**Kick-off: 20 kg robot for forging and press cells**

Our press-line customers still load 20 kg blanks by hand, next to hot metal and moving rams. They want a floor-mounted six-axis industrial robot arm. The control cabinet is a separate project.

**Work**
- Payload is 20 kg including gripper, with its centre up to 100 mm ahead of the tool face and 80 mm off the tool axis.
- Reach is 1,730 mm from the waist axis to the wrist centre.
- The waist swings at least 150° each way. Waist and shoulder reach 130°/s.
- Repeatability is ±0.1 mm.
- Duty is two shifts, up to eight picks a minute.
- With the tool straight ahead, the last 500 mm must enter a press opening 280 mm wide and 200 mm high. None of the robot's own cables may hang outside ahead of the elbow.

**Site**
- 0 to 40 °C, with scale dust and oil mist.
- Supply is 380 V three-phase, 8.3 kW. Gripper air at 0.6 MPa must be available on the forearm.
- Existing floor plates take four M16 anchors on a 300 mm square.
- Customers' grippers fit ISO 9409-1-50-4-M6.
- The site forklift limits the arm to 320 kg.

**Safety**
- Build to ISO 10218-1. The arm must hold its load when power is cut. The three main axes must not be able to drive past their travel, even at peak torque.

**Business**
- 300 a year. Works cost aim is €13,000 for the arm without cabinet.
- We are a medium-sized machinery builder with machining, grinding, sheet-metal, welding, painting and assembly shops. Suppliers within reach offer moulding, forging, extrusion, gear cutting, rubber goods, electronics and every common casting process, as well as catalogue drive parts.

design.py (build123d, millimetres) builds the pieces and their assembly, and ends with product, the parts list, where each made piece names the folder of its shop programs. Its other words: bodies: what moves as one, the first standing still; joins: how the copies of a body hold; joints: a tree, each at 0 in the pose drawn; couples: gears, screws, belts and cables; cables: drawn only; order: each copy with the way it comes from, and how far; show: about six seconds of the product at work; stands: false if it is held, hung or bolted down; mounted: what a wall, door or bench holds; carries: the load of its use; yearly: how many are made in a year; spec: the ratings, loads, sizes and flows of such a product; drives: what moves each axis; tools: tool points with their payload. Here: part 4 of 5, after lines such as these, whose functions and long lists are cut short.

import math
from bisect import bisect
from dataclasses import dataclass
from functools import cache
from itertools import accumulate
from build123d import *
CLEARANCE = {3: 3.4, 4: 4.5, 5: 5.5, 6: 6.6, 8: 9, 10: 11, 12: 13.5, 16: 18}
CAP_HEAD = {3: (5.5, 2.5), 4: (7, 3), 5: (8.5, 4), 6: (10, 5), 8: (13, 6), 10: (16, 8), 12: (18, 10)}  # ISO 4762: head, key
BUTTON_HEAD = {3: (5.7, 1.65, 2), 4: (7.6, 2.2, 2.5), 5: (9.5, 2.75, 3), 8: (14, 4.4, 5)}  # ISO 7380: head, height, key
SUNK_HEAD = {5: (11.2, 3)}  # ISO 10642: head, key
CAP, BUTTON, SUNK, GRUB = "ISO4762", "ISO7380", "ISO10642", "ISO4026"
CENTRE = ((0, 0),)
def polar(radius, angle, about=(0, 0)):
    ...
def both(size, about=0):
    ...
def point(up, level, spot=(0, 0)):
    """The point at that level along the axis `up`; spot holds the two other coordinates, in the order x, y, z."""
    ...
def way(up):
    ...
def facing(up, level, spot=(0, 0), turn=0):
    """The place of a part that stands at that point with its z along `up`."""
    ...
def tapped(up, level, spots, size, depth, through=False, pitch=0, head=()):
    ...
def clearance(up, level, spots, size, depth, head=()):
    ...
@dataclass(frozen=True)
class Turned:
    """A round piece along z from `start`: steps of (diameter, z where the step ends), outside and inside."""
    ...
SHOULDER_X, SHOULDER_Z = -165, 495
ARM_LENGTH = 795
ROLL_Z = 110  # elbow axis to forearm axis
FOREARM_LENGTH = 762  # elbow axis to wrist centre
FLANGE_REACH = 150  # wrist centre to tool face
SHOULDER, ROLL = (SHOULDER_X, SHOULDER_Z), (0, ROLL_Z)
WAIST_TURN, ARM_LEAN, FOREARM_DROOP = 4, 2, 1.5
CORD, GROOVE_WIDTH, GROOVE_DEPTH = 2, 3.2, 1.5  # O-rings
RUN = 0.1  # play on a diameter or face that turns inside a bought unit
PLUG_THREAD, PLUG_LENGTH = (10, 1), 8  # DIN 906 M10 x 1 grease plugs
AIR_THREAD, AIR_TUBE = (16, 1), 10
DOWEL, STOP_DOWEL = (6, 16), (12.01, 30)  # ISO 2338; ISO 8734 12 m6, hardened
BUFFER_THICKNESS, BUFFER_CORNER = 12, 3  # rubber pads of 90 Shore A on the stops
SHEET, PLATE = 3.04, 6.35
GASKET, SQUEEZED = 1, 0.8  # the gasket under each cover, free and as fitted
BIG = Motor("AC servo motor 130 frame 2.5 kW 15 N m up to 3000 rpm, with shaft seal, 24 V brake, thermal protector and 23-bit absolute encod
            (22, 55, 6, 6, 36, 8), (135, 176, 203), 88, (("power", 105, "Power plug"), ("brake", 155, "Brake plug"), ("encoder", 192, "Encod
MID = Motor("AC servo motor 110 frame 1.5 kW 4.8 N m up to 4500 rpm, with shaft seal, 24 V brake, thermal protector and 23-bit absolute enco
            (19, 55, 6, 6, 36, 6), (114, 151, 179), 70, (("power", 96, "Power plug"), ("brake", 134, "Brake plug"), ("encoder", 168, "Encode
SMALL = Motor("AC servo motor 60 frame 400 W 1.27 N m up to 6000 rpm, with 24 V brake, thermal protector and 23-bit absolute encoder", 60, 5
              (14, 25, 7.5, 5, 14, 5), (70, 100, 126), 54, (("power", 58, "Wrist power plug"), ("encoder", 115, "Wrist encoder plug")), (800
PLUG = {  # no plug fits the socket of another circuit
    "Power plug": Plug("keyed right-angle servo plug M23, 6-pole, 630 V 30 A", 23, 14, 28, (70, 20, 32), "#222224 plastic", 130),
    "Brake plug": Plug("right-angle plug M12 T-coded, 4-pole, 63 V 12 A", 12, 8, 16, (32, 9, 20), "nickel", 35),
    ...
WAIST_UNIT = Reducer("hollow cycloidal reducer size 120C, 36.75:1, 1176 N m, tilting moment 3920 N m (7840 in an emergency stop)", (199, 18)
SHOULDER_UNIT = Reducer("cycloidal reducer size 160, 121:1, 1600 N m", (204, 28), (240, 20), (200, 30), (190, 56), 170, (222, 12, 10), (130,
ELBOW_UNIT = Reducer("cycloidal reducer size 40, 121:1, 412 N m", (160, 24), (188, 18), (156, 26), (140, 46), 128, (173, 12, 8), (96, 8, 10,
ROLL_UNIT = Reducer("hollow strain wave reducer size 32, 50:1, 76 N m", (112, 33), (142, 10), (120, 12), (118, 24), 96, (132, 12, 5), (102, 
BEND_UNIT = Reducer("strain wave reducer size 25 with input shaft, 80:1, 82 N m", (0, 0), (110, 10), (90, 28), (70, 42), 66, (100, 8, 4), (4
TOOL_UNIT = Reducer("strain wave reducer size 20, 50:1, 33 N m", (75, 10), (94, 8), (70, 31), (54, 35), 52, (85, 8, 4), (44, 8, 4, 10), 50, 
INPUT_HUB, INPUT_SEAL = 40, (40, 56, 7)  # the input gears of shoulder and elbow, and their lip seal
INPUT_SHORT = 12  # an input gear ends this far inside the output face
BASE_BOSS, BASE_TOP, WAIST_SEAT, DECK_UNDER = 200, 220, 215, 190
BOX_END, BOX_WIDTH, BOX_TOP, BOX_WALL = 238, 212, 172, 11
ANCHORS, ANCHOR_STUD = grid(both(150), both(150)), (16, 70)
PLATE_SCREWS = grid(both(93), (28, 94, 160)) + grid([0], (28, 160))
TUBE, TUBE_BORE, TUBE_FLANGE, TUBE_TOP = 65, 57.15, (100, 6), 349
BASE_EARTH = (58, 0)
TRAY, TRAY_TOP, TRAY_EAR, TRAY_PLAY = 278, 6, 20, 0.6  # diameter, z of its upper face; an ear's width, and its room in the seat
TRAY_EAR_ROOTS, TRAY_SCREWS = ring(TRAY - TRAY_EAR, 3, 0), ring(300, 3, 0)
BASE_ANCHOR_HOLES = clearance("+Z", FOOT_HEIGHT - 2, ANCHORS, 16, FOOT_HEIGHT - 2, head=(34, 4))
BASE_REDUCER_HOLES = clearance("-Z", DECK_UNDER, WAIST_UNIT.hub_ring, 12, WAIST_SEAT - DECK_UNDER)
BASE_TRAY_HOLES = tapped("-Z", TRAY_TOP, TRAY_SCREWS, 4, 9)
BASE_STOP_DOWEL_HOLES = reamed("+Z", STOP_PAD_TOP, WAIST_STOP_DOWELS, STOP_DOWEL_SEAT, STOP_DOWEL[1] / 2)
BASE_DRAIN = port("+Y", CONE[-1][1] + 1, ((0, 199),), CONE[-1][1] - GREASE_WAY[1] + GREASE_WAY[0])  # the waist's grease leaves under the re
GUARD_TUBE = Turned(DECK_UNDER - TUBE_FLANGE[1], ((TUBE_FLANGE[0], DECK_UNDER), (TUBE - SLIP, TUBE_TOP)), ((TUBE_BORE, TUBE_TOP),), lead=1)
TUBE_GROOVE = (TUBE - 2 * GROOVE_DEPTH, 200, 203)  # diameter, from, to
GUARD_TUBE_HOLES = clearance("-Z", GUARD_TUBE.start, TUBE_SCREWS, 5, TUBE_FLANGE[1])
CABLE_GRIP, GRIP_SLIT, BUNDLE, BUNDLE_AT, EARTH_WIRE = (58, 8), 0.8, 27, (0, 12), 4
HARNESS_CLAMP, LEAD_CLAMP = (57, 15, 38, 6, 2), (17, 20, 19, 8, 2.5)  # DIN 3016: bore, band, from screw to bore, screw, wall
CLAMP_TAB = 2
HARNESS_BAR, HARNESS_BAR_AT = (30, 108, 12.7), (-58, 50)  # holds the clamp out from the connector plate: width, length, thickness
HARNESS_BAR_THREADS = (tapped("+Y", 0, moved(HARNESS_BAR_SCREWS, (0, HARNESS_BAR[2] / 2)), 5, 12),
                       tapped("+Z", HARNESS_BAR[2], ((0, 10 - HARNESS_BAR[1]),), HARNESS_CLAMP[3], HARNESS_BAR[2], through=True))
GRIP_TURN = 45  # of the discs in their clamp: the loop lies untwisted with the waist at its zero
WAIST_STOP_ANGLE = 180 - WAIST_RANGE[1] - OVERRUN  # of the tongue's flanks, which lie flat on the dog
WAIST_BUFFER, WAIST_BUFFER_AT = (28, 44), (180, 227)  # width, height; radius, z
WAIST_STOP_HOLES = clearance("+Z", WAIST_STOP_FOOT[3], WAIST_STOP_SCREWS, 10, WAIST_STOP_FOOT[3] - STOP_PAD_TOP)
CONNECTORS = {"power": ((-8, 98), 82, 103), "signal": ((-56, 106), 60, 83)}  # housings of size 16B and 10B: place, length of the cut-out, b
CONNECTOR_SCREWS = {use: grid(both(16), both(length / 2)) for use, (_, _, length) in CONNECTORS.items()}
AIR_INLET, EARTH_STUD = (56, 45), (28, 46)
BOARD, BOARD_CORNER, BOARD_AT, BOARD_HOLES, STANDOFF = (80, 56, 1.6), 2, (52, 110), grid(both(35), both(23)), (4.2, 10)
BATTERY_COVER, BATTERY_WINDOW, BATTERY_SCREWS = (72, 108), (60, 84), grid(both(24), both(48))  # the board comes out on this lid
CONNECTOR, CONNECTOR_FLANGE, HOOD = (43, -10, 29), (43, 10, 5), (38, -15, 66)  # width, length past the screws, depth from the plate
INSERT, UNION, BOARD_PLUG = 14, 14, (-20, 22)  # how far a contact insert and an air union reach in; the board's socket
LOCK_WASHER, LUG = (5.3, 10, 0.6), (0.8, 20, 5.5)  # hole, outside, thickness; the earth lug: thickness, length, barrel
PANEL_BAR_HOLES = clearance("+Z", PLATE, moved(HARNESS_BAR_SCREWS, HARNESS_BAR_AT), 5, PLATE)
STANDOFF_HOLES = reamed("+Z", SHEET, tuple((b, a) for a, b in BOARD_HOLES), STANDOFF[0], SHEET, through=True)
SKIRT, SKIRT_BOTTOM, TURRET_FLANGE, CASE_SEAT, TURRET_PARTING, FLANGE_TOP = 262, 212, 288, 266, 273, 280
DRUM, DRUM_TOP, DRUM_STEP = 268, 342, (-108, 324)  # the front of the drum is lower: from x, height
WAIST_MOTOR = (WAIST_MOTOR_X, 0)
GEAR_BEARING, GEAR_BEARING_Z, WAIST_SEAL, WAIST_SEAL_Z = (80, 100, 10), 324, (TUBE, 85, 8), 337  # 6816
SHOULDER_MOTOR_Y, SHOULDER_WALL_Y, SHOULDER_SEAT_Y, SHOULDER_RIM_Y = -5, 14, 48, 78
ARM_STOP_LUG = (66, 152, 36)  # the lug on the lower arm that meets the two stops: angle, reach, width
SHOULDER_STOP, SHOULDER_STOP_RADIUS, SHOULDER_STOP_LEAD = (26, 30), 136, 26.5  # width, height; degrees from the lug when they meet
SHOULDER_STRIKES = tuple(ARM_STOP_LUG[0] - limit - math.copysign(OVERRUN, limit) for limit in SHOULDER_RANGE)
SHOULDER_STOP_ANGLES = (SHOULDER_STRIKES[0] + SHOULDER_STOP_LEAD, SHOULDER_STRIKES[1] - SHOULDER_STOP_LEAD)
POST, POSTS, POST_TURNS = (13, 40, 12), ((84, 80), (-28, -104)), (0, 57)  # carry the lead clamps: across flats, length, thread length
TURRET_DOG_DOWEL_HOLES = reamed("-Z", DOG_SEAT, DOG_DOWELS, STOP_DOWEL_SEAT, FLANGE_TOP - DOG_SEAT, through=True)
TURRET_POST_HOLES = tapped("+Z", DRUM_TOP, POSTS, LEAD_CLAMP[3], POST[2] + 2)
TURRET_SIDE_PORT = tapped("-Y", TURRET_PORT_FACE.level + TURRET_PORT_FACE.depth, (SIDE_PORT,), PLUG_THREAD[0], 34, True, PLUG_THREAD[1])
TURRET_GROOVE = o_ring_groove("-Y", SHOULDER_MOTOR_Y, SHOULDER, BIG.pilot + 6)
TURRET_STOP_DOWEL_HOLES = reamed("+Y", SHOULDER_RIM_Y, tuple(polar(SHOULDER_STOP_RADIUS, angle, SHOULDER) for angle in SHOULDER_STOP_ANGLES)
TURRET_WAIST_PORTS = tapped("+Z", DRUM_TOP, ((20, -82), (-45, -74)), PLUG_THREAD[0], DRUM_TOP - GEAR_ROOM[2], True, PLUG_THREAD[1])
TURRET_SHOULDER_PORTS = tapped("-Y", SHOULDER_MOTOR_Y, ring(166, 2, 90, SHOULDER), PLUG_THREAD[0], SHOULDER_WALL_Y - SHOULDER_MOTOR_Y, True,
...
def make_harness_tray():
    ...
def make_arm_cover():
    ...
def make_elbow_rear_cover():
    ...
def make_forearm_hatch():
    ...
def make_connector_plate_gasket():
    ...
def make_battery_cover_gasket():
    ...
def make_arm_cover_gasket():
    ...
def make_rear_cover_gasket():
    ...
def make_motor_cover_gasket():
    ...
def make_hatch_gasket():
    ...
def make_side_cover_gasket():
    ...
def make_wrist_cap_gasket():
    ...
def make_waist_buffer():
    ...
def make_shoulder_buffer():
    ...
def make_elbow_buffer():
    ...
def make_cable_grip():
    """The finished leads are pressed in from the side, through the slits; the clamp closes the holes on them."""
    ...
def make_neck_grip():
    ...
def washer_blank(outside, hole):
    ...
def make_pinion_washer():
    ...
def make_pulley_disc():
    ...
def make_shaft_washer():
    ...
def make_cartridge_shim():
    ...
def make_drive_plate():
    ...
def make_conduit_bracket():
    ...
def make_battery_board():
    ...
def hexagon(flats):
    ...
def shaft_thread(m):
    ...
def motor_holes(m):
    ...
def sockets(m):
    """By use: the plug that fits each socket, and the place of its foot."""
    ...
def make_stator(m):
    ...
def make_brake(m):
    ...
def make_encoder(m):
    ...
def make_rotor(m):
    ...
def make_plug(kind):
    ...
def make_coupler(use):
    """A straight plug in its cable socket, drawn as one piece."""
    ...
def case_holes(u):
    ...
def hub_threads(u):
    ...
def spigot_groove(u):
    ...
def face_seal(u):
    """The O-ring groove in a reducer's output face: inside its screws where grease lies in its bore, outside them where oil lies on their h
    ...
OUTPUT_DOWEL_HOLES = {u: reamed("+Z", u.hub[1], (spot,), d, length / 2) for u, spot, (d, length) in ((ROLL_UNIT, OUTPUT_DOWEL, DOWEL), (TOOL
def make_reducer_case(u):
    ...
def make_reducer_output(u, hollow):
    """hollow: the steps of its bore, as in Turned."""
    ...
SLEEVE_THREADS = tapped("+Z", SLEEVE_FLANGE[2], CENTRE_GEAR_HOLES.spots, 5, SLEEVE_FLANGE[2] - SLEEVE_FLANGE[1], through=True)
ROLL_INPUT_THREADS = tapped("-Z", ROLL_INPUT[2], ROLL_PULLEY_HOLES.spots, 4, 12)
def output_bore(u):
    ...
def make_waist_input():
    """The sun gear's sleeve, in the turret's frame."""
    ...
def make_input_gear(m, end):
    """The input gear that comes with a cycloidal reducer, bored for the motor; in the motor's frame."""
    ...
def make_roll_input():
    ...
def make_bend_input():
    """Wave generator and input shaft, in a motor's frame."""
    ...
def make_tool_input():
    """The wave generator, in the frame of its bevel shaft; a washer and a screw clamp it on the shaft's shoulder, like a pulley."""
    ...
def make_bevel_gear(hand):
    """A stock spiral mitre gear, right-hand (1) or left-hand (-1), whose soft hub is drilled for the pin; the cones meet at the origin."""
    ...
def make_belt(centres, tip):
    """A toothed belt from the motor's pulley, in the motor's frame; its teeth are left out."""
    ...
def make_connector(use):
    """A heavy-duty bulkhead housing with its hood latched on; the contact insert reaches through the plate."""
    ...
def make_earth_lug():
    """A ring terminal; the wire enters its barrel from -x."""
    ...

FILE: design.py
def clamp_centre(clamp):
    """Where a band clamp's bore lies from its screw: to the side, and above the seat."""
    hole, _, reach, _, wall = clamp
    return reach, hole / 2 + wall + 0.2


def make_band_clamp(clamp):
    """Its screw stands at the origin and draws the band shut; the bore runs along x."""
    hole, band, reach, screw, wall = clamp
    with BuildPart() as piece:
        prism(pierced(box(*both(band / 2), -screw - 1, reach, 3), (CLEARANCE[screw], CENTRE)), "Z", 0, CLAMP_TAB)
        rod(hole + 2 * wall, *both(band / 2), "X", clamp_centre(clamp))
        rod(hole, *both(band / 2), "X", clamp_centre(clamp), Mode.SUBTRACT)
    return piece.part


POST_THREAD = tapped("+Z", POST[1], CENTRE, LEAD_CLAMP[3], POST[2] + 2)


def make_clamp_post():
    with BuildPart() as post:
        prism(hexagon(POST[0]), "Z", 0, POST[1])
        rod(POST_THREAD.d, -POST[2], 0)
        machine(POST_THREAD)
    return post.part


def make_conduit_elbow():
    outside, hole, bend, flange, outlet = FITTING
    with BuildPart() as fitting:
        prism(panel((outside + 4, 2 * FITTING_SCREWS[1][1] + 14), 10), "Z", 0, flange)
        for d, mode in ((outside, Mode.ADD), (hole, Mode.SUBTRACT)):
            revolve(across("Z", flange) * disc(d), Axis((bend, 0, flange), (0, 1, 0)), 90, mode=mode)
            rod(d + 3 * (mode == Mode.ADD), bend, outlet, "X", (0, flange + bend), mode)
        rod(FITTING_HOLE - 0.6, -FITTING_SPIGOT, 0)
        rod(hole, -FITTING_SPIGOT, flange, mode=Mode.SUBTRACT)
        machine(clearance("+Z", flange, FITTING_SCREWS, 5, flange))
    return fitting.part


def make_bulkhead(thread, length, flats, outside, hole):
    """A straight fitting: its hexagon bears on z = 0, the thread points to -z."""
    with BuildPart() as fitting:
        rod(thread, -length, outside)
        prism(hexagon(flats), "Z", 0, 5)
        rod(hole, -length, outside, mode=Mode.SUBTRACT)
    return fitting.part


# ---------------------------------------------------------------- Standard parts

@cache
def make_screw(size, length, kind):
    with BuildPart() as screw:
        r, tip = size / 2, min(0.12 * size, 0.6)
        if kind == BUTTON:
            head, height, key = BUTTON_HEAD[size]
            crown = [(r, 0), (head / 2, 0), (head / 2, 0.15 * height), (0.45 * head, 0.4 * height), (0.2 * head, height)]
        elif kind == CAP:
            (head, key), height = CAP_HEAD[size], size
            crown = [(r, 0), (head / 2, 0), (head / 2, 0.9 * height), (head / 2 - 0.1 * height, height)]
        elif kind == SUNK:
            (head, key), height = SUNK_HEAD[size], 0
            crown = [(r, r - head / 2), (head / 2, 0)]
        else:
            key, height, crown = r, 0, [(r, 0)]
        spin([(0, -length), (r - tip, -length), (r, tip - length), *crown, (0, height)])
        prism(hexagon(key), "Z", 0.45 * height or -0.4 * size, height, mode=Mode.SUBTRACT)
    return screw.part


def make_ring(hole, outside, width, lead=0):
    with BuildPart() as piece:
        turn(Turned(0, ((outside, width),), ((hole, width),), lead)) if lead else prism(washer_blank(outside, hole), "Z", 0, width)
    return piece.part


def make_bearing_rings(hole, outside, width):
    """The inner and the outer ring of a ball bearing; balls, cage and seals are left out."""
    split_d = hole + 0.32 * (outside - hole)
    return make_ring(hole, split_d, width, 0.3), make_ring(split_d + 0.6, outside, width, 0.3)


def make_floating_bearing(hole, outside, width):
    rings, ball = [], (outside - hole) / 4
    for plain, play, mode in zip(make_bearing_rings(hole, outside, width), (0, RUN), (Mode.ADD, Mode.SUBTRACT)):
        with BuildPart() as piece:
            add(plain)
            with Locations((0, 0, width / 2)):
                Torus(hole / 2 + 0.9 * ball, (ball + play) / 2, mode=mode)
        rings.append(piece.part)
    return rings


def make_nut(size, flats, height):
    with BuildPart() as nut:
        prism(hexagon(flats), "Z", 0, height)
        rod(size, 0, height, mode=Mode.SUBTRACT)
    return nut.part


def make_lock_nut():
    size, _, outside, height = LOCK_NUT
    with BuildPart() as nut:
        spin([(size / 2, 0), (BEVEL_SHAFT.outside[1][0] / 2, 0), (outside / 2, 1.5), (outside / 2, height), (size / 2, height)])
        with PolarLocations(outside / 2, 4):
            Box(4, 4, 2 * height, mode=Mode.SUBTRACT)
    return nut.part


def make_pin(d, start, end):
    with BuildPart() as pin:
        turn(Turned(start, ((d, end),), lead=0.1 * d))
    return pin.part


def make_anchor_stud():
    """A chemical anchor, without the 125 mm that are bonded into the floor."""
    (size, height), lead = ANCHOR_STUD, 1.5
    with BuildPart() as stud:
        spin([(0, 0), (size / 2, 0), (size / 2, height - lead), (size / 2 - lead, height), (0, height)])
    return stud.part

def make_key():
    width, length, middle, depth = SHAFT_KEY
    with BuildPart() as key:
        prism(key_outline(width, length, middle), "X", SMALL.shaft[0] / 2 - depth, SMALL.shaft[0] / 2 - depth + width)
    return key.part


def make_screw_plug():
    with BuildPart() as plug:
        turn(Turned(-PLUG_LENGTH, ((PLUG_THREAD[0], 0),)))
        prism(hexagon(5), "Z", -4, 0, mode=Mode.SUBTRACT)
    return plug.part


def make_o_ring(hole):
    with BuildPart() as seal:
        Torus((hole + CORD) / 2, CORD / 2)
    return seal.part


def make_roll_housing_seal():
    way_round = across("X", ELBOW_FRONT - GROOVE_DEPTH / 2) * roll_seal_way().wire()
    with BuildPart() as seal:
        with BuildSketch(Plane(way_round @ 0, z_dir=way_round % 0)):
            Circle(CORD / 2)
        sweep(path=way_round)
    return seal.part


def make_lip_seal(shaft, outside, width):
    r, lip = outside / 2 + 0.1, shaft / 2 - 0.2
    with BuildPart() as seal:
        spin([(r, 0), (r, width), (r - 1.5, width), (r - 1.5, 1.5), (lip + 3, 1.5), (lip + 2, width - 1), (lip, width - 2), (lip + 1.5, 0)])
    return seal.part


# ---------------------------------------------------------------- Where things stand

BASE = Rot(0, 0, -WAIST_TURN)
TURRET = Location()
ARM = Pos(SHOULDER_X, 0, SHOULDER_Z) * Rot(0, ARM_LEAN, 0)
ELBOW = ARM * Pos(0, 0, ARM_LENGTH) * Rot(0, -ARM_LEAN - FOREARM_DROOP, 0)
WRIST = ELBOW * Pos(-FOREARM_LENGTH, 0, ROLL_Z)

ON_GASKET = Pos(0, 0, SQUEEZED)
PANEL_SEAT = BASE * facing("+X", BOX_END)
PANEL_AT = PANEL_SEAT * ON_GASKET
CONNECTORS_AT = {use: PANEL_AT * Pos(*spot, PLATE) for use, (spot, _, _) in CONNECTORS.items()}
EARTHS = [PANEL_AT * facing("-Z", 0, EARTH_STUD), BASE * facing("-Z", DECK_UNDER, BASE_EARTH, 180), ARM * facing("+Y", ARM_EARTH_BOSS[1], ARM_EARTH, 90)]
LUGS = [place * Pos(0, 0, LOCK_WASHER[2]) for place in EARTHS]
BATTERY_SEAT = PANEL_AT * Pos(*BOARD_AT, PLATE)
BATTERY_COVER_AT = BATTERY_SEAT * ON_GASKET
BOARD_PLACE = BATTERY_COVER_AT * facing("-Z", SHEET - STANDOFF[1], turn=90)
BAR_AT = PANEL_AT * Pos(*HARNESS_BAR_AT) * facing("+Y", -HARNESS_BAR[2] / 2, turn=180)
HARNESS_CLAMP_AT = BAR_AT * facing("+Z", HARNESS_BAR[2], HARNESS_BAR_THREADS[1].spots[0], 90)
GRIP_AT = HARNESS_CLAMP_AT * facing("-X", 0, clamp_centre(HARNESS_CLAMP), 90 + GRIP_TURN)
TRAY_AT = BASE * facing("-Z", TRAY_TOP)
LINERS = [BASE * facing("-Z", GUARD_TUBE.start), BASE * facing("+Z", TUBE_TOP)]
LEAD_CLAMPS = [facing("+Z", DRUM_TOP + POST[1], spot, angle) for spot, angle in zip(POSTS, POST_TURNS)]
WAIST_CASE, WAIST_OUTPUT = facing("-Z", CASE_SEAT), BASE * facing("-Z", CASE_SEAT)
SHOULDER_CASE, SHOULDER_OUTPUT = facing("+Y", SHOULDER_SEAT_Y, SHOULDER), ARM * facing("+Y", SHOULDER_SEAT_Y)
ELBOW_CASE, ELBOW_OUTPUT = ELBOW * facing("+Y", ELBOW_SEAT_Y), ARM * facing("+Y", ELBOW_SEAT_Y, HEAD)
ROLL_CASE, BEND_CASE, TOOL_CASE = ELBOW * facing("-X", ROLL_SEAT_X, ROLL), WRIST * facing("-Y", FOREARM_SIDE), WRIST * facing("-Z", -WRIST_NOSE)
MOTOR_SEAT_AT = Pos(*WAIST_MOTOR)
WAIST_DRIVE, SHOULDER_DRIVE = facing("-Z", WAIST_MOTOR_Z, WAIST_MOTOR), facing("+Y", SHOULDER_MOTOR_Y, SHOULDER, -90)
ELBOW_DRIVE = ELBOW * facing("+Y", ELBOW_MOTOR_Y, turn=LOBE_ANGLE)
ROLL_DRIVE = ELBOW * facing("-X", ELBOW_FRONT + DRIVE_PLATE[3], ROLL_MOTOR, 90)
BEND_DRIVE, TOOL_DRIVE = (WRIST * facing(up, y, (x, 0)) for up, y, x in FOREARM_SIDES)
BELT_DRIVES = (ROLL_DRIVE, BEND_DRIVE, TOOL_DRIVE)
BEND_PULLEY, TOOL_PULLEY = (WRIST * facing(up, y) for up, y, _ in FOREARM_SIDES)
PULLEYS = [place * Pos(0, 0, SMALL.shaft[2]) for place in (*BELT_DRIVES, BEND_PULLEY, TOOL_PULLEY)]
ROLL_PULLEY_AT = ROLL_CASE * facing("-Z", ROLL_INPUT[2] + ROLL_PULLEY_PILOT.depth)
PINION_AT = WAIST_DRIVE * Pos(0, 0, BIG.shaft[2])
SHOULDER_INPUT_END = HUB_SEAT_Y - INPUT_SHORT - SHOULDER_MOTOR_Y
ELBOW_INPUT_END = HEAD_SEAT_Y - INPUT_SHORT - ELBOW_MOTOR_Y
SHOULDER_STOPS = [facing("+Y", SHOULDER_RIM_Y, polar(SHOULDER_STOP_RADIUS, angle, SHOULDER), angle) for angle in SHOULDER_STOP_ANGLES]
WAIST_BUFFERS = [BASE * Rot(0, 0, side * WAIST_STOP_ANGLE) * facing(up, -side * (DOG_FINGER[1] / 2 + BUFFER_THICKNESS), WAIST_BUFFER_AT) for up, side in (("-Y", -1), ("+Y", 1))]
SHOULDER_BUFFERS = [beside_radius(SHOULDER, angle, side, -side * (ARM_STOP_LUG[2] / 2 + BUFFER_THICKNESS), (SHOULDER_STOP_RADIUS + 1, SHOULDER_RIM_Y + SHOULDER_STOP[1] / 2))
                    for angle, side in zip(SHOULDER_STRIKES, (-1, 1))]
ELBOW_BUFFERS = [ARM * end for end in elbow_stop_ends()]
GLAND_AT = facing("+Y", BRACKET_Y[1], BRACKET_EYE[:2])
ARM_COVER_SEATS = [ARM * facing("+Y", ARM_PAD_Y, spot) for spot in ARM_WINDOWS]
ARM_COVERS, FITTING_Y = [place * ON_GASKET for place in ARM_COVER_SEATS], ARM_PAD_Y + SQUEEZED + PLATE
FITTINGS = [ARM * facing("+Y", FITTING_Y, spot, angle) for spot, angle in zip(ARM_WINDOWS, (-90, 90))] + [ELBOW * facing("+Y", ELBOW_ENTRY_Y, ELBOW_ENTRY)]
REAR_COVER_SEAT, HATCH_SEAT, NECK_AT = ELBOW * facing("+X", ELBOW_REAR), WRIST * facing("-Z", HATCH_Z), WRIST * facing("+X", NECK_X)
REAR_COVER_AT, HATCH_AT, MOTOR_COVER_AT, WRIST_CAP_AT = REAR_COVER_SEAT * ON_GASKET, HATCH_SEAT * ON_GASKET, ELBOW * Pos(0, -SQUEEZED, 0), WRIST * ON_GASKET
SIDE_COVERS = [place * ON_GASKET for place in (BEND_PULLEY, TOOL_PULLEY)]
TENSIONERS = [place * Pos(TENSIONER_X, 0) for place in (BEND_DRIVE, TOOL_DRIVE)]
CARTRIDGES = [WRIST * facing("-Y", 0), WRIST * facing("-Z", 0)]
BEVEL_SHAFTS = [CARTRIDGES[0], CARTRIDGES[1] * Rot(0, 0, 180 / BEVEL[1])]
HUBS = PULLEYS + [BEVEL_SHAFTS[1] * Pos(0, 0, SHAFT_COLLAR)]  # what a screw in its shaft's end holds: the pulleys, and the tool's wave generator
HUB_ENDS = [place * Pos(0, 0, PULLEY_LENGTH) for place in HUBS]
TOOL_FLANGE_AT = WRIST * Pos(0, 0, -FLANGE_REACH)
AIR_UNIONS = [PANEL_AT * Pos(*AIR_INLET, PLATE), WRIST * facing("+X", FOREARM_END, AIR_OUTLET)]


def seats(place, *groups):
    return [place * facing(h.up, h.level, spot) for h in groups for spot in h.spots]


def on_top(places, height, spots=CENTRE):
    return [place * Pos(*spot, height) for place in places for spot in spots]


def plug_at(place, m, use, angle):
    _, foot, spot = sockets(m)[use]
    return place * facing("+X", foot, spot, angle)


# By axis: the place of the motor's case, its kind, and the way each plug's lead leaves
MOTORS = {"waist": (WAIST_DRIVE, BIG, (180, 180, 180)), "shoulder": (SHOULDER_DRIVE, BIG, (180, 180, 180)), "elbow": (ELBOW_DRIVE, MID, (90, 30, 150)),
          "roll": (ROLL_DRIVE * Rot(0, 0, 180), SMALL, (180, 180)), "bend": (BEND_DRIVE, SMALL, (180, 180)), "tool": (TOOL_DRIVE, SMALL, (180, 180))}
PLUGS = {(axis, use): (name, plug_at(place, m, use, angle)) for axis, (place, m, angles) in MOTORS.items() for (use, _, name), angle in zip(m.sockets, angles)}
PLUG_PLACES = {name: [place for kind, place in PLUGS.values() if kind == name] for name in PLUG}
COUPLERS = {use: [NECK_AT * Pos(*spot) for (_, kind), spot in NECK_LEAD_AT.items() if kind == use] for use in COUPLER}

PLATE_SEATS = [ROLL_DRIVE * facing("-Z", 0, spot) for spot in DRIVE_SLOTS] + on_top(BELT_DRIVES[1:], DRIVE_PLATE[3], DRIVE_SLOTS)
JACK_LENGTH = 20
JACKS = [place * facing("-X", -DRIVE_PLATE[0] - JACK_LENGTH, TENSIONER_THREAD.spots[0]) for place in BELT_DRIVES[1:]]
GREASE_PLUGS = seats(TURRET, TURRET_WAIST_PORTS, TURRET_SHOULDER_PORTS, TURRET_SIDE_PORT) + seats(ELBOW, *ELBOW_PORTS) + seats(BASE, BASE_DRAIN)

# Screws: thread, length, standard, and where each head bears
# Cap screws are of class 12.9, the others 10.9; all but the earth and jack screws go in with a sealing thread locker, which is not drawn
SCREWS = {
    "Base screw": (12, 45, CAP, seats(BASE, BASE_REDUCER_HOLES)),
    "Guard tube screw": (5, 16, CAP, seats(BASE, GUARD_TUBE_HOLES)),
    "Waist stop screw": (10, 35, CAP, seats(BASE, WAIST_STOP_HOLES)),
    "Connector plate screw": (5, 14, BUTTON, on_top([PANEL_AT], PLATE, PLATE_SCREWS)),
    "Battery cover screw": (4, 10, BUTTON, on_top([BATTERY_COVER_AT], SHEET, BATTERY_SCREWS)),
    "Harness bar screw": (5, 14, BUTTON, seats(PANEL_AT, PANEL_BAR_HOLES)),
    "Harness clamp screw": (HARNESS_CLAMP[3], 12, CAP, on_top([HARNESS_CLAMP_AT], CLAMP_TAB)),
    "Tray screw": (BASE_TRAY_HOLES.d, 10, BUTTON, on_top([TRAY_AT], SHEET, TRAY_SCREWS)),
    "Lead clamp screw": (LEAD_CLAMP[3], 12, CAP, on_top(LEAD_CLAMPS, CLAMP_TAB)),
    "Connector screw": (4, 10, CAP, [seat for use, place in CONNECTORS_AT.items() for seat in on_top([place], CONNECTOR_FLANGE[2], CONNECTOR_SCREWS[use])]),
    "Board screw": (3, 6, BUTTON, on_top([BOARD_PLACE], BOARD[2], BOARD_HOLES)),
    "Earth screw": (5, 8, CAP, on_top(LUGS, LUG[0])),
    "Waist case screw": (8, 35, CAP, seats(WAIST_CASE, case_holes(WAIST_UNIT))),
    "Centre gear screw": (5, 16, CAP, seats(TURRET, CENTRE_GEAR_HOLES)),
    "Dog screw": (10, 45, CAP, seats(TURRET, DOG_HOLES)),
    "Motor seat screw": (6, 16, CAP, seats(MOTOR_SEAT_AT, MOTOR_SEAT_HOLES)),
    "Waist motor screw": (8, 25, CAP, seats(WAIST_DRIVE, motor_holes(BIG))),
    "Pinion screw": (8, 20, BUTTON, on_top([PINION_AT], PINION_LENGTH + PINION_WASHER[2])),
    "Bracket screw": (6, 12, CAP, seats(TURRET, BRACKET_HOLES)),
    "Shoulder case screw": (10, 35, CAP, seats(SHOULDER_CASE, case_holes(SHOULDER_UNIT))),
    "Shoulder motor screw": (8, 20, CAP, seats(SHOULDER_DRIVE, motor_holes(BIG))),
    "Shoulder input screw": (8, 55, CAP, on_top([SHOULDER_DRIVE], SHOULDER_INPUT_END)),
    "Shoulder stop screw": (10, 35, CAP, [seat for place in SHOULDER_STOPS for seat in seats(place, SHOULDER_STOP_HOLES)]),
    "Hub screw": (12, 55, CAP, seats(ARM, ARM_HUB_HOLES)),
    "Head screw": (10, 45, CAP, seats(ARM, ARM_HEAD_HOLES)),
    "Elbow stop screw": (8, 45, CAP, seats(ARM, ELBOW_STOP_HOLES)),
    "Buffer screw": (5, 20, BUTTON, on_top(ELBOW_BUFFERS, BUFFER_THICKNESS, ELBOW_BUFFER_SCREWS)),
    "Arm cover screw": (5, 14, BUTTON, on_top(ARM_COVERS, PLATE, ARM_COVER_SCREWS)),
    "Fitting screw": (5, 12, CAP, on_top(FITTINGS, FITTING[3], FITTING_SCREWS)),
    "Elbow case screw": (8, 35, CAP, seats(ELBOW_CASE, case_holes(ELBOW_UNIT))),
    "Elbow input screw": (6, 80, CAP, on_top([ELBOW_DRIVE], ELBOW_INPUT_END)),
    "Elbow motor screw": (8, 20, CAP, seats(ELBOW_DRIVE, motor_holes(MID))),
    "Motor cover screw": (5, 20, CAP, seats(MOTOR_COVER_AT, MOTOR_COVER_HOLES)),
    "Rear cover screw": (5, 12, CAP, on_top([REAR_COVER_AT], REAR_COVER, REAR_SCREWS)),
    "Roll case screw": (5, 20, CAP, [ELBOW * facing("-X", ROLL_SEAT_X - ROLL_UNIT.flange[1], spot) for spot in ROLL_SHORT_HOLES.spots]),
    "Roll housing screw": (5, 80, CAP, [ELBOW * facing("-X", ROLL_SEAT_X - ROLL_UNIT.flange[1], spot) for spot in ROLL_LONG_HOLES.spots]),
    "Top screw": (6, 25, CAP, seats(ELBOW, ROLL_TOP_HOLES)),
    "Roll pulley screw": (4, 30, CAP, seats(ROLL_PULLEY_AT, ROLL_PULLEY_HOLES)),
    "Roll flange screw": (5, 16, CAP, seats(NECK_AT, ROLL_FLANGE_HOLES)),
    "Neck screw": (6, 25, CAP, seats(NECK_AT, NECK_FLANGE_HOLES)),
    "Neck plate screw": (6, 20, CAP, seats(NECK_AT, NECK_PLATE_HOLES)),
    "Forearm screw": (8, 30, CAP, seats(NECK_AT, NECK_PLATE_CORNER_HOLES)),
    "Drive plate screw": (5, 16, CAP, on_top(PLATE_SEATS, 1)),
    "Wrist motor screw": (4, 12, CAP, [seat for place in BELT_DRIVES for seat in seats(place, motor_holes(SMALL))]),
    "Pulley screw": (5, 12, SUNK, on_top(HUB_ENDS, PULLEY_DISC[1])),
    "Tensioner screw": (4, 12, CAP, [seat for place in TENSIONERS for seat in seats(place, TENSIONER_HOLES)]),
    "Jack screw": (3, JACK_LENGTH, CAP, JACKS),
    "Bend case screw": (4, 20, CAP, seats(BEND_CASE, case_holes(BEND_UNIT))),
    "Wrist screw": (6, 20, CAP, seats(WRIST, WRIST_REDUCER_HOLES)),
    "Cartridge screw": (4, 12, CAP, [seat for place in CARTRIDGES for seat in seats(place, CARTRIDGE_HOLES)]),
    "Carrier screw": (4, 20, CAP, seats(CARTRIDGES[0], CARRIER_HOLES)),
    "Tool case screw": (4, 16, CAP, seats(TOOL_CASE, case_holes(TOOL_UNIT))),
    "Tool flange screw": (4, 16, CAP, seats(TOOL_FLANGE_AT, TOOL_FLANGE_HOLES)),
    "Wrist cap screw": (4, 50, CAP, seats(WRIST_CAP_AT, CAP_HOLES)),
    "Side cover screw": (4, 16, CAP, [seat for place in SIDE_COVERS for seat in seats(place, SIDE_COVER_HOLES)]),
    "Hatch screw": (4, 10, BUTTON, on_top([HATCH_AT], SHEET, HATCH_SCREWS)),
    # These close the threads that are left for the user
    "Large blanking screw": (8, 8, GRUB, seats(ELBOW, ELBOW_RIDGE_HOLES)),
    "Small blanking screw": (6, 8, GRUB, seats(ARM, ARM_CLAMP_HOLES) + seats(ELBOW, ELBOW_PAD_HOLES, ROLL_CLIP_HOLE) + seats(WRIST, FOREARM_RIDGE_HOLES)),
}

# Dowels: diameter and length, where the middle of each lies, and the piece that it is pressed into
DOWELS = {
    "Stop dowel": (STOP_DOWEL, seats(TURRET, TURRET_DOG_DOWEL_HOLES, TURRET_STOP_DOWEL_HOLES) + seats(BASE, BASE_STOP_DOWEL_HOLES) + seats(ARM, ARM_STOP_DOWEL_HOLE),
                   ["Turret"] * 4 + ["Base"] * 2 + ["Lower arm"]),
    "Roll housing dowel": (DOWEL, seats(ELBOW, ELBOW_DOWEL_HOLES), ["Elbow housing"] * 2),
    "Roll flange dowel": (DOWEL, [NECK_AT * Pos(*FLANGE_DOWEL, NECK_LENGTH), NECK_AT * Pos(*OUTPUT_DOWEL, ROLL_FACE)], ["Roll flange", "Roll reducer output"]),
    "Neck plate dowel": ((DOWEL[0], 2 * NECK_PLATE), [NECK_AT * Pos(*FOOT_DOWEL, -NECK_PLATE / 2)], ["Neck plate"]),
    "Tool flange dowel": (OUTPUT_PIN, seats(TOOL_CASE, OUTPUT_DOWEL_HOLES[TOOL_UNIT]), ["Tool reducer output"]),
}


def in_face(place, h):
    """An O-ring in a face groove: its bore and its place."""
    return h.d - CORD, [seat * Pos(0, 0, -h.depth / 2) for seat in seats(place, h)]


def on_spigot(places, d, start, end):
    return d, on_top(places, (start + end) / 2)


O_RINGS = {
    "Guard tube O-ring": on_spigot([BASE], *TUBE_GROOVE),
    "Waist case O-ring": on_spigot([WAIST_CASE], *spigot_groove(WAIST_UNIT)),
    "Waist output O-ring": in_face(WAIST_OUTPUT, face_seal(WAIST_UNIT)),
    "Motor seat O-ring": in_face(MOTOR_SEAT_AT, MOTOR_SEAT_LOWER_GROOVE),
    "Waist motor O-ring": in_face(MOTOR_SEAT_AT, MOTOR_SEAT_GROOVE),
    "Shoulder case O-ring": on_spigot([SHOULDER_CASE], *spigot_groove(SHOULDER_UNIT)),
    "Shoulder output O-ring": in_face(SHOULDER_OUTPUT, face_seal(SHOULDER_UNIT)),
    "Shoulder motor O-ring": in_face(TURRET, TURRET_GROOVE),
    "Elbow case O-ring": on_spigot([ELBOW_CASE], *spigot_groove(ELBOW_UNIT)),
    "Elbow output O-ring": in_face(ELBOW_OUTPUT, face_seal(ELBOW_UNIT)),
    "Elbow motor O-ring": in_face(ELBOW, ELBOW_GROOVE),
    "Bend output O-ring": in_face(BEND_CASE, face_seal(BEND_UNIT)),
    "Cartridge O-ring": on_spigot(CARTRIDGES, *CARTRIDGE_GROOVE),
    "Tool case O-ring": on_spigot([TOOL_CASE], *spigot_groove(TOOL_UNIT)),
}


def each(places, piece):
    return [place * piece for place in places]


def screws(name):
    size, length, kind, places = SCREWS[name]
    return each(places, make_screw(size, length, kind))


def dowels(name):
    (d, length), places, _ = DOWELS[name]
    return each(on_top(places, -length / 2), make_pin(d, 0, length))


def plugs(name):
    return each(PLUG_PLACES[name], make_plug(PLUG[name]))


def o_ring(name):
    hole, places = O_RINGS[name]
    return each(places, make_o_ring(hole))


if __name__ == "__main__":
    large, medium, small = ([place for place, kind, _ in MOTORS.values() if kind is m] for m in (BIG, MID, SMALL))
    gear_inner, gear_outer = make_floating_bearing(*GEAR_BEARING)
    idle_inner, idle_outer = make_floating_bearing(*IDLE_BEARING)
    bevel_inner, bevel_outer = make_bearing_rings(*BEVEL_BEARING)
    bevel_bearings = [place * Pos(0, 0, z) for place in CARTRIDGES for z in BEVEL_BEARINGS_Z]
    idle_bearing = CARTRIDGES[0] * Pos(0, 0, IDLE_BEARING_Z)
    anchors = seats(BASE, BASE_ANCHOR_HOLES)

    assembly = Compound(children=[
        BASE * make_base(),  # Base-1
        *each(on_top([BASE], 0, ANCHORS), make_anchor_stud()),  # Anchor stud
        *each(anchors, make_ring(17, 30, 3)),  # Anchor washer
        *each(on_top(anchors, 3), make_nut(16, 24, 14.8)),  # Anchor nut
        BASE * make_guard_tube(),  # Guard tube-1
        *each(LINERS, make_tube_liner()),  # Tube liner
        BASE * make_waist_stop(),  # Waist stop-1
        *each(WAIST_BUFFERS, make_waist_buffer()),  # Waist buffer
        PANEL_SEAT * make_connector_plate_gasket(),  # Connector plate gasket-1
        PANEL_AT * make_connector_plate(),  # Connector plate-1
        BAR_AT * make_harness_bar(),  # Harness bar-1
        HARNESS_CLAMP_AT * make_band_clamp(HARNESS_CLAMP),  # Harness clamp-1
        *each((GRIP_AT * Pos(0, 0, -CABLE_GRIP[1]), GRIP_AT), make_cable_grip()),  # Cable grip
        TRAY_AT * make_harness_tray(),  # Harness tray-1
        BATTERY_SEAT * make_battery_cover_gasket(),  # Battery cover gasket-1
        BATTERY_COVER_AT * make_battery_cover(),  # Battery cover-1
        CONNECTORS_AT["power"] * make_connector("power"),  # Power connector-1
        CONNECTORS_AT["signal"] * make_connector("signal"),  # Signal connector-1
        *each([BATTERY_COVER_AT * facing("-Z", SHEET, spot) for spot in STANDOFF_HOLES.spots], make_ring(3, *STANDOFF)),  # Standoff
        *each(EARTHS, make_ring(*LOCK_WASHER)),  # Earth lock washer
        *each(LUGS, make_earth_lug()),  # Earth lug
        BOARD_PLACE * make_battery_board(),  # Battery board-1
        *each(AIR_UNIONS, make_bulkhead(AIR_THREAD[0], UNION, 19, 16, AIR_TUBE)),  # Air union
        WAIST_CASE * make_reducer_case(WAIST_UNIT),  # Waist reducer case-1
        WAIST_OUTPUT * make_reducer_output(WAIST_UNIT, output_bore(WAIST_UNIT)),  # Waist reducer output-1
        TURRET * make_waist_input(),  # Waist reducer input-1
        TURRET * make_centre_gear(),  # Centre gear-1
        Pos(0, 0, GEAR_BEARING_Z) * gear_inner,  # Centre bearing inner ring-1
        Pos(0, 0, GEAR_BEARING_Z) * gear_outer,  # Centre bearing outer ring-1
        facing("-Z", WAIST_SEAL_Z + WAIST_SEAL[2]) * make_lip_seal(*WAIST_SEAL),  # Waist lip seal-1
        TURRET * make_turret(),  # Turret-1
        TURRET * make_waist_dog(),  # Waist dog-1
        MOTOR_SEAT_AT * make_waist_motor_seat(),  # Waist motor seat-1
        PINION_AT * make_waist_pinion(),  # Waist pinion-1
        PINION_AT * Pos(0, 0, PINION_LENGTH) * make_pinion_washer(),  # Pinion washer-1
        *each(large, make_stator(BIG)),  # Large motor stator
        *each(large, make_rotor(BIG)),  # Large motor rotor
        *each(large, make_brake(BIG)),  # Large motor brake
        *each(large, make_encoder(BIG)),  # Large motor encoder
        *each(seats(TURRET, TURRET_POST_HOLES), make_clamp_post()),  # Clamp post
        *each(LEAD_CLAMPS, make_band_clamp(LEAD_CLAMP)),  # Lead clamp
        TURRET * make_conduit_bracket(),  # Conduit bracket-1
        GLAND_AT * make_bulkhead(GLAND[0], *GLAND[2:], FITTING[1]),  # Conduit gland-1
        GLAND_AT * facing("-Z", -SHEET) * make_nut(GLAND[0], GLAND[3], 6),  # Gland nut-1
        SHOULDER_CASE * make_reducer_case(SHOULDER_UNIT),  # Shoulder reducer case-1
        SHOULDER_OUTPUT * make_reducer_output(SHOULDER_UNIT, output_bore(SHOULDER_UNIT)),  # Shoulder reducer output-1
        SHOULDER_DRIVE * make_input_gear(BIG, SHOULDER_INPUT_END),  # Shoulder reducer input-1
        *each(on_top((SHOULDER_DRIVE, ELBOW_DRIVE), BIG.shaft[2] + 1.5), make_lip_seal(*INPUT_SEAL)),  # Input lip seal
        *each(SHOULDER_STOPS, make_shoulder_stop()),  # Shoulder stop
        *each(SHOULDER_BUFFERS, make_shoulder_buffer()),  # Shoulder buffer
        ARM * make_lower_arm(),  # Lower arm-1
        ARM * make_elbow_stop(),  # Elbow stop-1
        *each(ELBOW_BUFFERS, make_elbow_buffer()),  # Elbow buffer
        *each(ARM_COVER_SEATS, make_arm_cover_gasket()),  # Arm cover gasket
        *each(ARM_COVERS, make_arm_cover()),  # Arm cover
        *each(FITTINGS, make_conduit_elbow()),  # Conduit elbow
        ELBOW_CASE * make_reducer_case(ELBOW_UNIT),  # Elbow reducer case-1
        ELBOW_OUTPUT * make_reducer_output(ELBOW_UNIT, output_bore(ELBOW_UNIT)),  # Elbow reducer output-1
        ELBOW_DRIVE * make_input_gear(MID, ELBOW_INPUT_END),  # Elbow reducer input-1
        ELBOW * make_elbow_housing(),  # Elbow housing-1
        *each(medium, make_stator(MID)),  # Elbow motor stator
        *each(medium, make_rotor(MID)),  # Elbow motor rotor
        *each(medium, make_brake(MID)),  # Elbow motor brake
        *each(medium, make_encoder(MID)),  # Elbow motor encoder
        ELBOW * facing("-Y", ELBOW_NEAR_Y) * make_motor_cover_gasket(),  # Motor cover gasket-1
        MOTOR_COVER_AT * make_elbow_motor_cover(),  # Elbow motor cover-1
        REAR_COVER_SEAT * make_rear_cover_gasket(),  # Rear cover gasket-1
        REAR_COVER_AT * make_elbow_rear_cover(),  # Elbow rear cover-1
        ELBOW * make_roll_housing(),  # Roll housing-1
        ELBOW * make_roll_housing_seal(),  # Roll housing seal-1
        ROLL_CASE * make_reducer_case(ROLL_UNIT),  # Roll reducer case-1
        ROLL_CASE * make_reducer_output(ROLL_UNIT, output_bore(ROLL_UNIT)),  # Roll reducer output-1
        ROLL_CASE * make_roll_input(),  # Roll reducer input-1
        ROLL_PULLEY_AT * make_roll_pulley(),  # Roll pulley-1
        *each(small, make_stator(SMALL)),  # Wrist motor stator
        *each(BELT_DRIVES, make_rotor(SMALL)),  # Wrist motor rotor
        *each(small, make_brake(SMALL)),  # Wrist motor brake
        *each(small, make_encoder(SMALL)),  # Wrist motor encoder
        *each(BELT_DRIVES, make_drive_plate()),  # Drive plate
        *each(PLATE_SEATS, make_ring(5.3, 10, 1)),  # Drive plate washer
        *each(PULLEYS, make_belt_pulley()),  # Belt pulley
        *each(HUB_ENDS[1:-1], make_pulley_disc()),  # Pulley disc
        *each((HUB_ENDS[0], HUB_ENDS[-1]), make_shaft_washer()),  # Shaft washer
        ROLL_DRIVE * make_belt(ROLL_CENTRES, ROLL_PULLEY_TIP),  # Roll belt-1
        BEND_DRIVE * make_belt(BEND_CENTRES, PULLEY_TIP),  # Bend belt-1
        TOOL_DRIVE * make_belt(TOOL_CENTRES, PULLEY_TIP),  # Tool belt-1
        *each(TENSIONERS, make_tensioner()),  # Tensioner
        *each([seat for place in TENSIONERS for seat in seats(place, TENSIONER_THREAD)], make_nut(3, 5.5, 2.4)),  # Jack nut
        NECK_AT * make_roll_flange(),  # Roll flange-1
        NECK_AT * make_cable_sleeve(),  # Cable sleeve-1
        NECK_AT * make_neck(),  # Neck-1
        NECK_AT * Pos(0, 0, NECK_GRIP_SEAT[1] - NECK_GRIP[1]) * make_neck_grip(),  # Neck grip-1
        *each(COUPLERS["power"], make_coupler("power")),  # Power coupler
        *each(COUPLERS["encoder"], make_coupler("encoder")),  # Encoder coupler
        NECK_AT * make_neck_plate(),  # Neck plate-1
        WRIST * make_forearm(),  # Forearm-1
        HATCH_SEAT * make_hatch_gasket(),  # Hatch gasket-1
        HATCH_AT * make_forearm_hatch(),  # Forearm hatch-1
        *each((BEND_PULLEY, TOOL_PULLEY), make_side_cover_gasket()),  # Side cover gasket
        *each(SIDE_COVERS, make_side_cover()),  # Side cover
        BEND_CASE * make_reducer_case(BEND_UNIT),  # Bend reducer case-1
        BEND_CASE * make_reducer_output(BEND_UNIT, output_bore(BEND_UNIT)),  # Bend reducer output-1
        BEND_PULLEY * make_bend_input(),  # Bend reducer input-1
        WRIST * make_wrist_housing(),  # Wrist housing-1
        WRIST * Pos(0, 0, WRIST_HALF) * make_wrist_cap_gasket(),  # Wrist cap gasket-1
        WRIST_CAP_AT * make_wrist_cap(),  # Wrist cap-1
        idle_bearing * idle_inner,  # Wrist bearing inner ring-1
        idle_bearing * idle_outer,  # Wrist bearing outer ring-1
        CARTRIDGES[0] * make_bearing_carrier(),  # Bearing carrier-1
        *each(on_top(CARTRIDGES, WRIST_HALF), make_cartridge_shim()),  # Cartridge shim
        *each(CARTRIDGES, make_bevel_cartridge()),  # Bevel cartridge
        *each(bevel_bearings, bevel_inner),  # Bevel bearing inner ring
        *each(bevel_bearings, bevel_outer),  # Bevel bearing outer ring
        *each(BEVEL_SHAFTS, make_bevel_shaft()),  # Bevel shaft
        *each(on_top(CARTRIDGES, SPACER_Z), make_ring(*SPACER, 0.3)),  # Bearing spacer
        *each([place * facing("-Z", BEVEL_SEAL_Z) for place in CARTRIDGES], make_lip_seal(*BEVEL_SEAL)),  # Bevel lip seal
        BEVEL_SHAFTS[0] * make_bevel_gear(-1),  # Left-hand bevel gear-1
        BEVEL_SHAFTS[1] * make_bevel_gear(1),  # Right-hand bevel gear-1
        *each([place * facing("+X", -CROSS_PIN[1] / 2, SHAFT_PIN_HOLE.spots[0]) for place in BEVEL_SHAFTS], make_ring(CROSS_PIN[2], *CROSS_PIN[:2], 0.3)),  # Cross pin
        *each(on_top(BEVEL_SHAFTS, CARTRIDGE_END), make_lock_nut()),  # Lock nut
        *each(BEVEL_SHAFTS, make_key()),  # Shaft key
        TOOL_CASE * make_reducer_case(TOOL_UNIT),  # Tool reducer case-1
        TOOL_CASE * make_reducer_output(TOOL_UNIT, output_bore(TOOL_UNIT)),  # Tool reducer output-1
        BEVEL_SHAFTS[1] * make_tool_input(),  # Tool reducer input-1
        TOOL_FLANGE_AT * make_tool_flange(),  # Tool flange-1
        *plugs("Power plug"),  # Power plug
        *plugs("Brake plug"),  # Brake plug
        *plugs("Encoder plug"),  # Encoder plug
        *plugs("Wrist power plug"),  # Wrist power plug
        *plugs("Wrist encoder plug"),  # Wrist encoder plug
        *each(GREASE_PLUGS, make_screw_plug()),  # Grease plug
        *each(seats(WRIST, WRIST_OIL_PORTS), make_screw_plug()),  # Oil plug
        *each(seats(ELBOW, ROLL_PORT), make_screw_plug()),  # Inspection plug
        *dowels("Stop dowel"),  # Stop dowel
        *dowels("Roll housing dowel"),  # Roll housing dowel
        *dowels("Roll flange dowel"),  # Roll flange dowel
        *dowels("Neck plate dowel"),  # Neck plate dowel
        *dowels("Tool flange dowel"),  # Tool flange dowel
        *o_ring("Guard tube O-ring"),  # Guard tube O-ring
        *o_ring("Waist case O-ring"),  # Waist case O-ring
        *o_ring("Waist output O-ring"),  # Waist output O-ring
        *o_ring("Motor seat O-ring"),  # Motor seat O-ring
        *o_ring("Waist motor O-ring"),  # Waist motor O-ring
        *o_ring("Shoulder case O-ring"),  # Shoulder case O-ring
        *o_ring("Shoulder output O-ring"),  # Shoulder output O-ring
        *o_ring("Shoulder motor O-ring"),  # Shoulder motor O-ring
        *o_ring("Elbow case O-ring"),  # Elbow case O-ring
        *o_ring("Elbow output O-ring"),  # Elbow output O-ring
        *o_ring("Elbow motor O-ring"),  # Elbow motor O-ring
        *o_ring("Bend output O-ring"),  # Bend output O-ring
        *o_ring("Cartridge O-ring"),  # Cartridge O-ring
        *o_ring("Tool case O-ring"),  # Tool case O-ring
        *screws("Base screw"),  # Base screw
        *screws("Guard tube screw"),  # Guard tube screw
        *screws("Waist stop screw"),  # Waist stop screw
        *screws("Connector plate screw"),  # Connector plate screw
        *screws("Battery cover screw"),  # Battery cover screw
        *screws("Harness bar screw"),  # Harness bar screw
        *screws("Harness clamp screw"),  # Harness clamp screw
        *screws("Tray screw"),  # Tray screw
        *screws("Lead clamp screw"),  # Lead clamp screw
        *screws("Connector screw"),  # Connector screw
        *screws("Board screw"),  # Board screw
        *screws("Earth screw"),  # Earth screw
        *screws("Waist case screw"),  # Waist case screw
        *screws("Centre gear screw"),  # Centre gear screw
        *screws("Dog screw"),  # Dog screw
        *screws("Motor seat screw"),  # Motor seat screw
        *screws("Waist motor screw"),  # Waist motor screw
        *screws("Pinion screw"),  # Pinion screw
        *screws("Bracket screw"),  # Bracket screw
        *screws("Shoulder case screw"),  # Shoulder case screw
        *screws("Shoulder motor screw"),  # Shoulder motor screw
        *screws("Shoulder input screw"),  # Shoulder input screw
        *screws("Shoulder stop screw"),  # Shoulder stop screw
        *screws("Hub screw"),  # Hub screw
        *screws("Head screw"),  # Head screw
        *screws("Elbow stop screw"),  # Elbow stop screw
        *screws("Buffer screw"),  # Buffer screw
        *screws("Arm cover screw"),  # Arm cover screw
        *screws("Fitting screw"),  # Fitting screw
        *screws("Elbow case screw"),  # Elbow case screw
        *screws("Elbow input screw"),  # Elbow input screw
        *screws("Elbow motor screw"),  # Elbow motor screw
        *screws("Motor cover screw"),  # Motor cover screw
        *screws("Rear cover screw"),  # Rear cover screw
        *screws("Roll case screw"),  # Roll case screw
        *screws("Roll housing screw"),  # Roll housing screw
        *screws("Top screw"),  # Top screw
        *screws("Roll pulley screw"),  # Roll pulley screw
        *screws("Roll flange screw"),  # Roll flange screw
        *screws("Neck screw"),  # Neck screw
        *screws("Neck plate screw"),  # Neck plate screw
        *screws("Forearm screw"),  # Forearm screw
        *screws("Drive plate screw"),  # Drive plate screw
        *screws("Wrist motor screw"),  # Wrist motor screw
        *screws("Pulley screw"),  # Pulley screw
        *screws("Tensioner screw"),  # Tensioner screw
        *screws("Jack screw"),  # Jack screw
        *screws("Bend case screw"),  # Bend case screw
        *screws("Wrist screw"),  # Wrist screw
        *screws("Cartridge screw"),  # Cartridge screw
        *screws("Carrier screw"),  # Carrier screw
        *screws("Tool case screw"),  # Tool case screw
        *screws("Tool flange screw"),  # Tool flange screw
        *screws("Wrist cap screw"),  # Wrist cap screw
        *screws("Side cover screw"),  # Side cover screw
        *screws("Hatch screw"),  # Hatch screw
        *screws("Large blanking screw"),  # Large blanking screw
        *screws("Small blanking screw"),  # Small blanking screw
    ])

# ---------------------------------------------------------------- The product

YELLOW, BLACK, DARK = "#f9b021 paint", "#17171a paint", "#1c1c1e paint"


def made(name, material, finish, **more):
    return {name: {"folder": name.lower().replace(" ", "_"), "material": material, "finish": finish, **more}}


def threads(*groups):
    """The tapped holes of a bought unit."""
    return [{"male": False, "d": h.d, "pitch": h.pitch, "from": tuple(point(h.up, h.level, spot)), "to": tuple(point(h.up, h.level, spot) - way(h.up) * h.depth)}
            for h in groups for spot in h.spots]


def thread(male, d, pitch, start, end):
    return [{"male": male, "d": d, "pitch": pitch, "from": [0, 0, start], "to": [0, 0, end]}]


def unit(name, what, finish, grams, material="steel", **more):
    return {name: {"bought": what, "finish": finish, "material": material, "grams": grams, **more}}


def socket_threads(m, use):
    return [{"male": True, "d": plug.thread, "pitch": 1, "from": [foot + plug.socket, *spot], "to": [foot, *spot]} for name, (plug, foot, spot) in sockets(m).items() if name == use]


def motor(name, m):
    stator, rotor, brake, encoder = m.grams
    return (unit(f"{name} stator", m.name, DARK, stator, threads=socket_threads(m, "power")) | unit(f"{name} rotor", m.name, "steel", rotor, threads=threads(shaft_thread(m)))
            | unit(f"{name} brake", m.name, DARK, brake, threads=socket_threads(m, "brake")) | unit(f"{name} encoder", m.name, "#29292c paint", encoder, "aluminium", threads=socket_threads(m, "encoder")))


def reducer(axis, u, finish, *input_threads):
    case, output, shaft = u.grams
    return (unit(f"{axis} reducer case", u.name, finish, case) | unit(f"{axis} reducer output", u.name, finish, output, threads=threads(hub_threads(u)))
            | unit(f"{axis} reducer input", u.name, "steel", shaft, threads=threads(*input_threads)))


def bearing(name, what, inner, outer):
    return unit(f"{name} inner ring", what, "steel", inner) | unit(f"{name} outer ring", what, "steel", outer)


PAINTED_SCREWS = ("Top screw", "Neck screw", "Forearm screw", "Tool case screw", "Side cover screw", "Motor cover screw", "Rear cover screw", "Hub screw", "Head screw", "Wrist cap screw", "Hatch screw")
PIECES = {
    **made("Base", "cast iron", BLACK),
    **made("Turret", "ductile iron", YELLOW),
    **made("Lower arm", "ductile iron", YELLOW),
    **{name: piece for name in ("Elbow housing", "Elbow motor cover", "Roll housing", "Forearm", "Side cover", "Wrist housing", "Wrist cap")
       for piece in made(name, "aluminium A356", YELLOW).values()},
    **made("Guard tube", "steel C45", "blackened steel"),
    **made("Centre gear", "case-hardening steel 16MnCr5", "steel"),
    **made("Waist pinion", "case-hardening steel 16MnCr5", "steel"),
    **made("Pinion washer", "structural steel S355", "steel"),
    **made("Waist motor seat", "steel C45", "blackened steel"),
    **made("Waist stop", "structural steel S355", "#a9a562 zinc steel"),
    **{name: piece for name in ("Cable grip", "Neck grip", "Connector plate gasket", "Battery cover gasket", "Arm cover gasket", "Rear cover gasket",
                                "Motor cover gasket", "Hatch gasket", "Side cover gasket", "Wrist cap gasket") for piece in made(name, "rubber NBR", "black rubber").values()},
    **made("Waist buffer", "rubber NBR", "black rubber"),
    **made("Shoulder buffer", "rubber NBR", "#e6dfc0 rubber"),
    **made("Elbow buffer", "rubber NBR", "#a8834a rubber"),
    **made("Tube liner", "acetal (POM)", "black plastic"),
    **made("Waist dog", "steel C45", "blackened steel"),
    **made("Shoulder stop", "steel C45", "zinc steel"),
    **made("Elbow stop", "steel C45", "blackened steel"),
    **made("Connector plate", "mild steel S235", BLACK),
    **made("Battery cover", "mild steel S235", BLACK),
    **made("Harness bar", "mild steel S235", "zinc steel"),
    **made("Harness tray", "mild steel S235", "zinc steel"),
    **made("Conduit bracket", "mild steel S235", "zinc steel"),
    **made("Arm cover", "mild steel S235", YELLOW),
    **made("Elbow rear cover", "aluminium 5052-H32", YELLOW),
    **made("Forearm hatch", "aluminium 5052-H32", YELLOW),
    **made("Battery board", "FR4", "green"),
    **made("Neck", "steel C45", YELLOW),
    **made("Neck plate", "aluminium 6061-T6", YELLOW),
    **made("Roll flange", "steel C45", YELLOW),
    **made("Cable sleeve", "acetal (POM)", "white plastic"),
    **made("Belt pulley", "aluminium 6061-T6", "aluminium"),
    **made("Roll pulley", "aluminium 6061-T6", "aluminium"),
    **made("Pulley disc", "structural steel S355", "zinc steel"),
    **made("Shaft washer", "structural steel S355", "zinc steel"),
    **made("Drive plate", "mild steel S235", "zinc steel"),
    **made("Tensioner", "steel C45", "zinc steel"),
    **made("Bevel cartridge", "steel C45", "steel"),
    **made("Cartridge shim", "steel DC01", "steel"),
    **made("Bearing carrier", "aluminium 6061-T6", "aluminium"),
    **made("Bevel shaft", "alloy steel 42CrMo4", "steel"),
    **made("Tool flange", "alloy steel 42CrMo4", "blackened steel"),
    **motor("Large motor", BIG), **motor("Elbow motor", MID), **motor("Wrist motor", SMALL),
    **reducer("Waist", WAIST_UNIT, "steel", SLEEVE_THREADS), **reducer("Shoulder", SHOULDER_UNIT, YELLOW), **reducer("Elbow", ELBOW_UNIT, YELLOW),
    **reducer("Roll", ROLL_UNIT, "blackened steel", ROLL_INPUT_THREADS), **reducer("Bend", BEND_UNIT, "steel", shaft_thread(SMALL)), **reducer("Tool", TOOL_UNIT, YELLOW),
    **bearing("Centre bearing", "ball bearing 6816 C3, 80 x 100 x 10", 60, 90),
    **bearing("Wrist bearing", "sealed ball bearing 6010-2RS C3, 50 x 80 x 16", 100, 160),
    "Bevel bearing inner ring": {"bought": "BEARING 6003"}, "Bevel bearing outer ring": {"bought": "BEARING 6003"},  # sealed, 6003-2RS C3
    **{name: piece for hand in ("Left-hand", "Right-hand") for name, piece in
       unit(f"{hand} bevel gear", f"stock spiral mitre gear, module 2, 20 teeth, {hand.lower()}, hardened and ground, bore 14", "steel", 120).items()},
    **unit("Bearing spacer", "hardened and ground inner ring IR 17 x 20 x 20", "steel", 13),
    **unit("Bevel lip seal", "shaft seal 20 x 30 x 7 FKM", "#5a3322 rubber", 5, "rubber FKM"),
    **unit("Roll housing seal", f"round cord {CORD} mm NBR, spliced endless", "black rubber", 2, "rubber NBR"),
    **unit("Lock nut", "bearing lock nut KM3, M17 x 1, self-locking", "steel", 13, threads=thread(False, *LOCK_NUT[:2], 0, LOCK_NUT[3])),
    **unit("Shaft key", "parallel key DIN 6885 A 5 x 5 x 12", "steel", 2),
    **unit("Roll belt", "toothed belt HTD 285-5M-15", "black rubber", 17, "rubber"),
    **unit("Bend belt", "toothed belt HTD 475-5M-15", "black rubber", 28, "rubber"),
    **unit("Tool belt", "toothed belt HTD 670-5M-15", "black rubber", 39, "rubber"),
    **unit("Waist lip seal", "shaft seal 65 x 85 x 8 FKM", "#5a3322 rubber", 30, "rubber FKM"),
    **unit("Input lip seal", "shaft seal 40 x 56 x 7 FKM", "#5a3322 rubber", 14, "rubber FKM"),
    **unit("Power connector", "heavy-duty connector size 16B, bulkhead housing with gasket, hood, modular insert 500 V: 6 x 40 A, 20 x 16 A, 8 x 10 A and earth", "#8a8c8e paint", 620, "aluminium"),
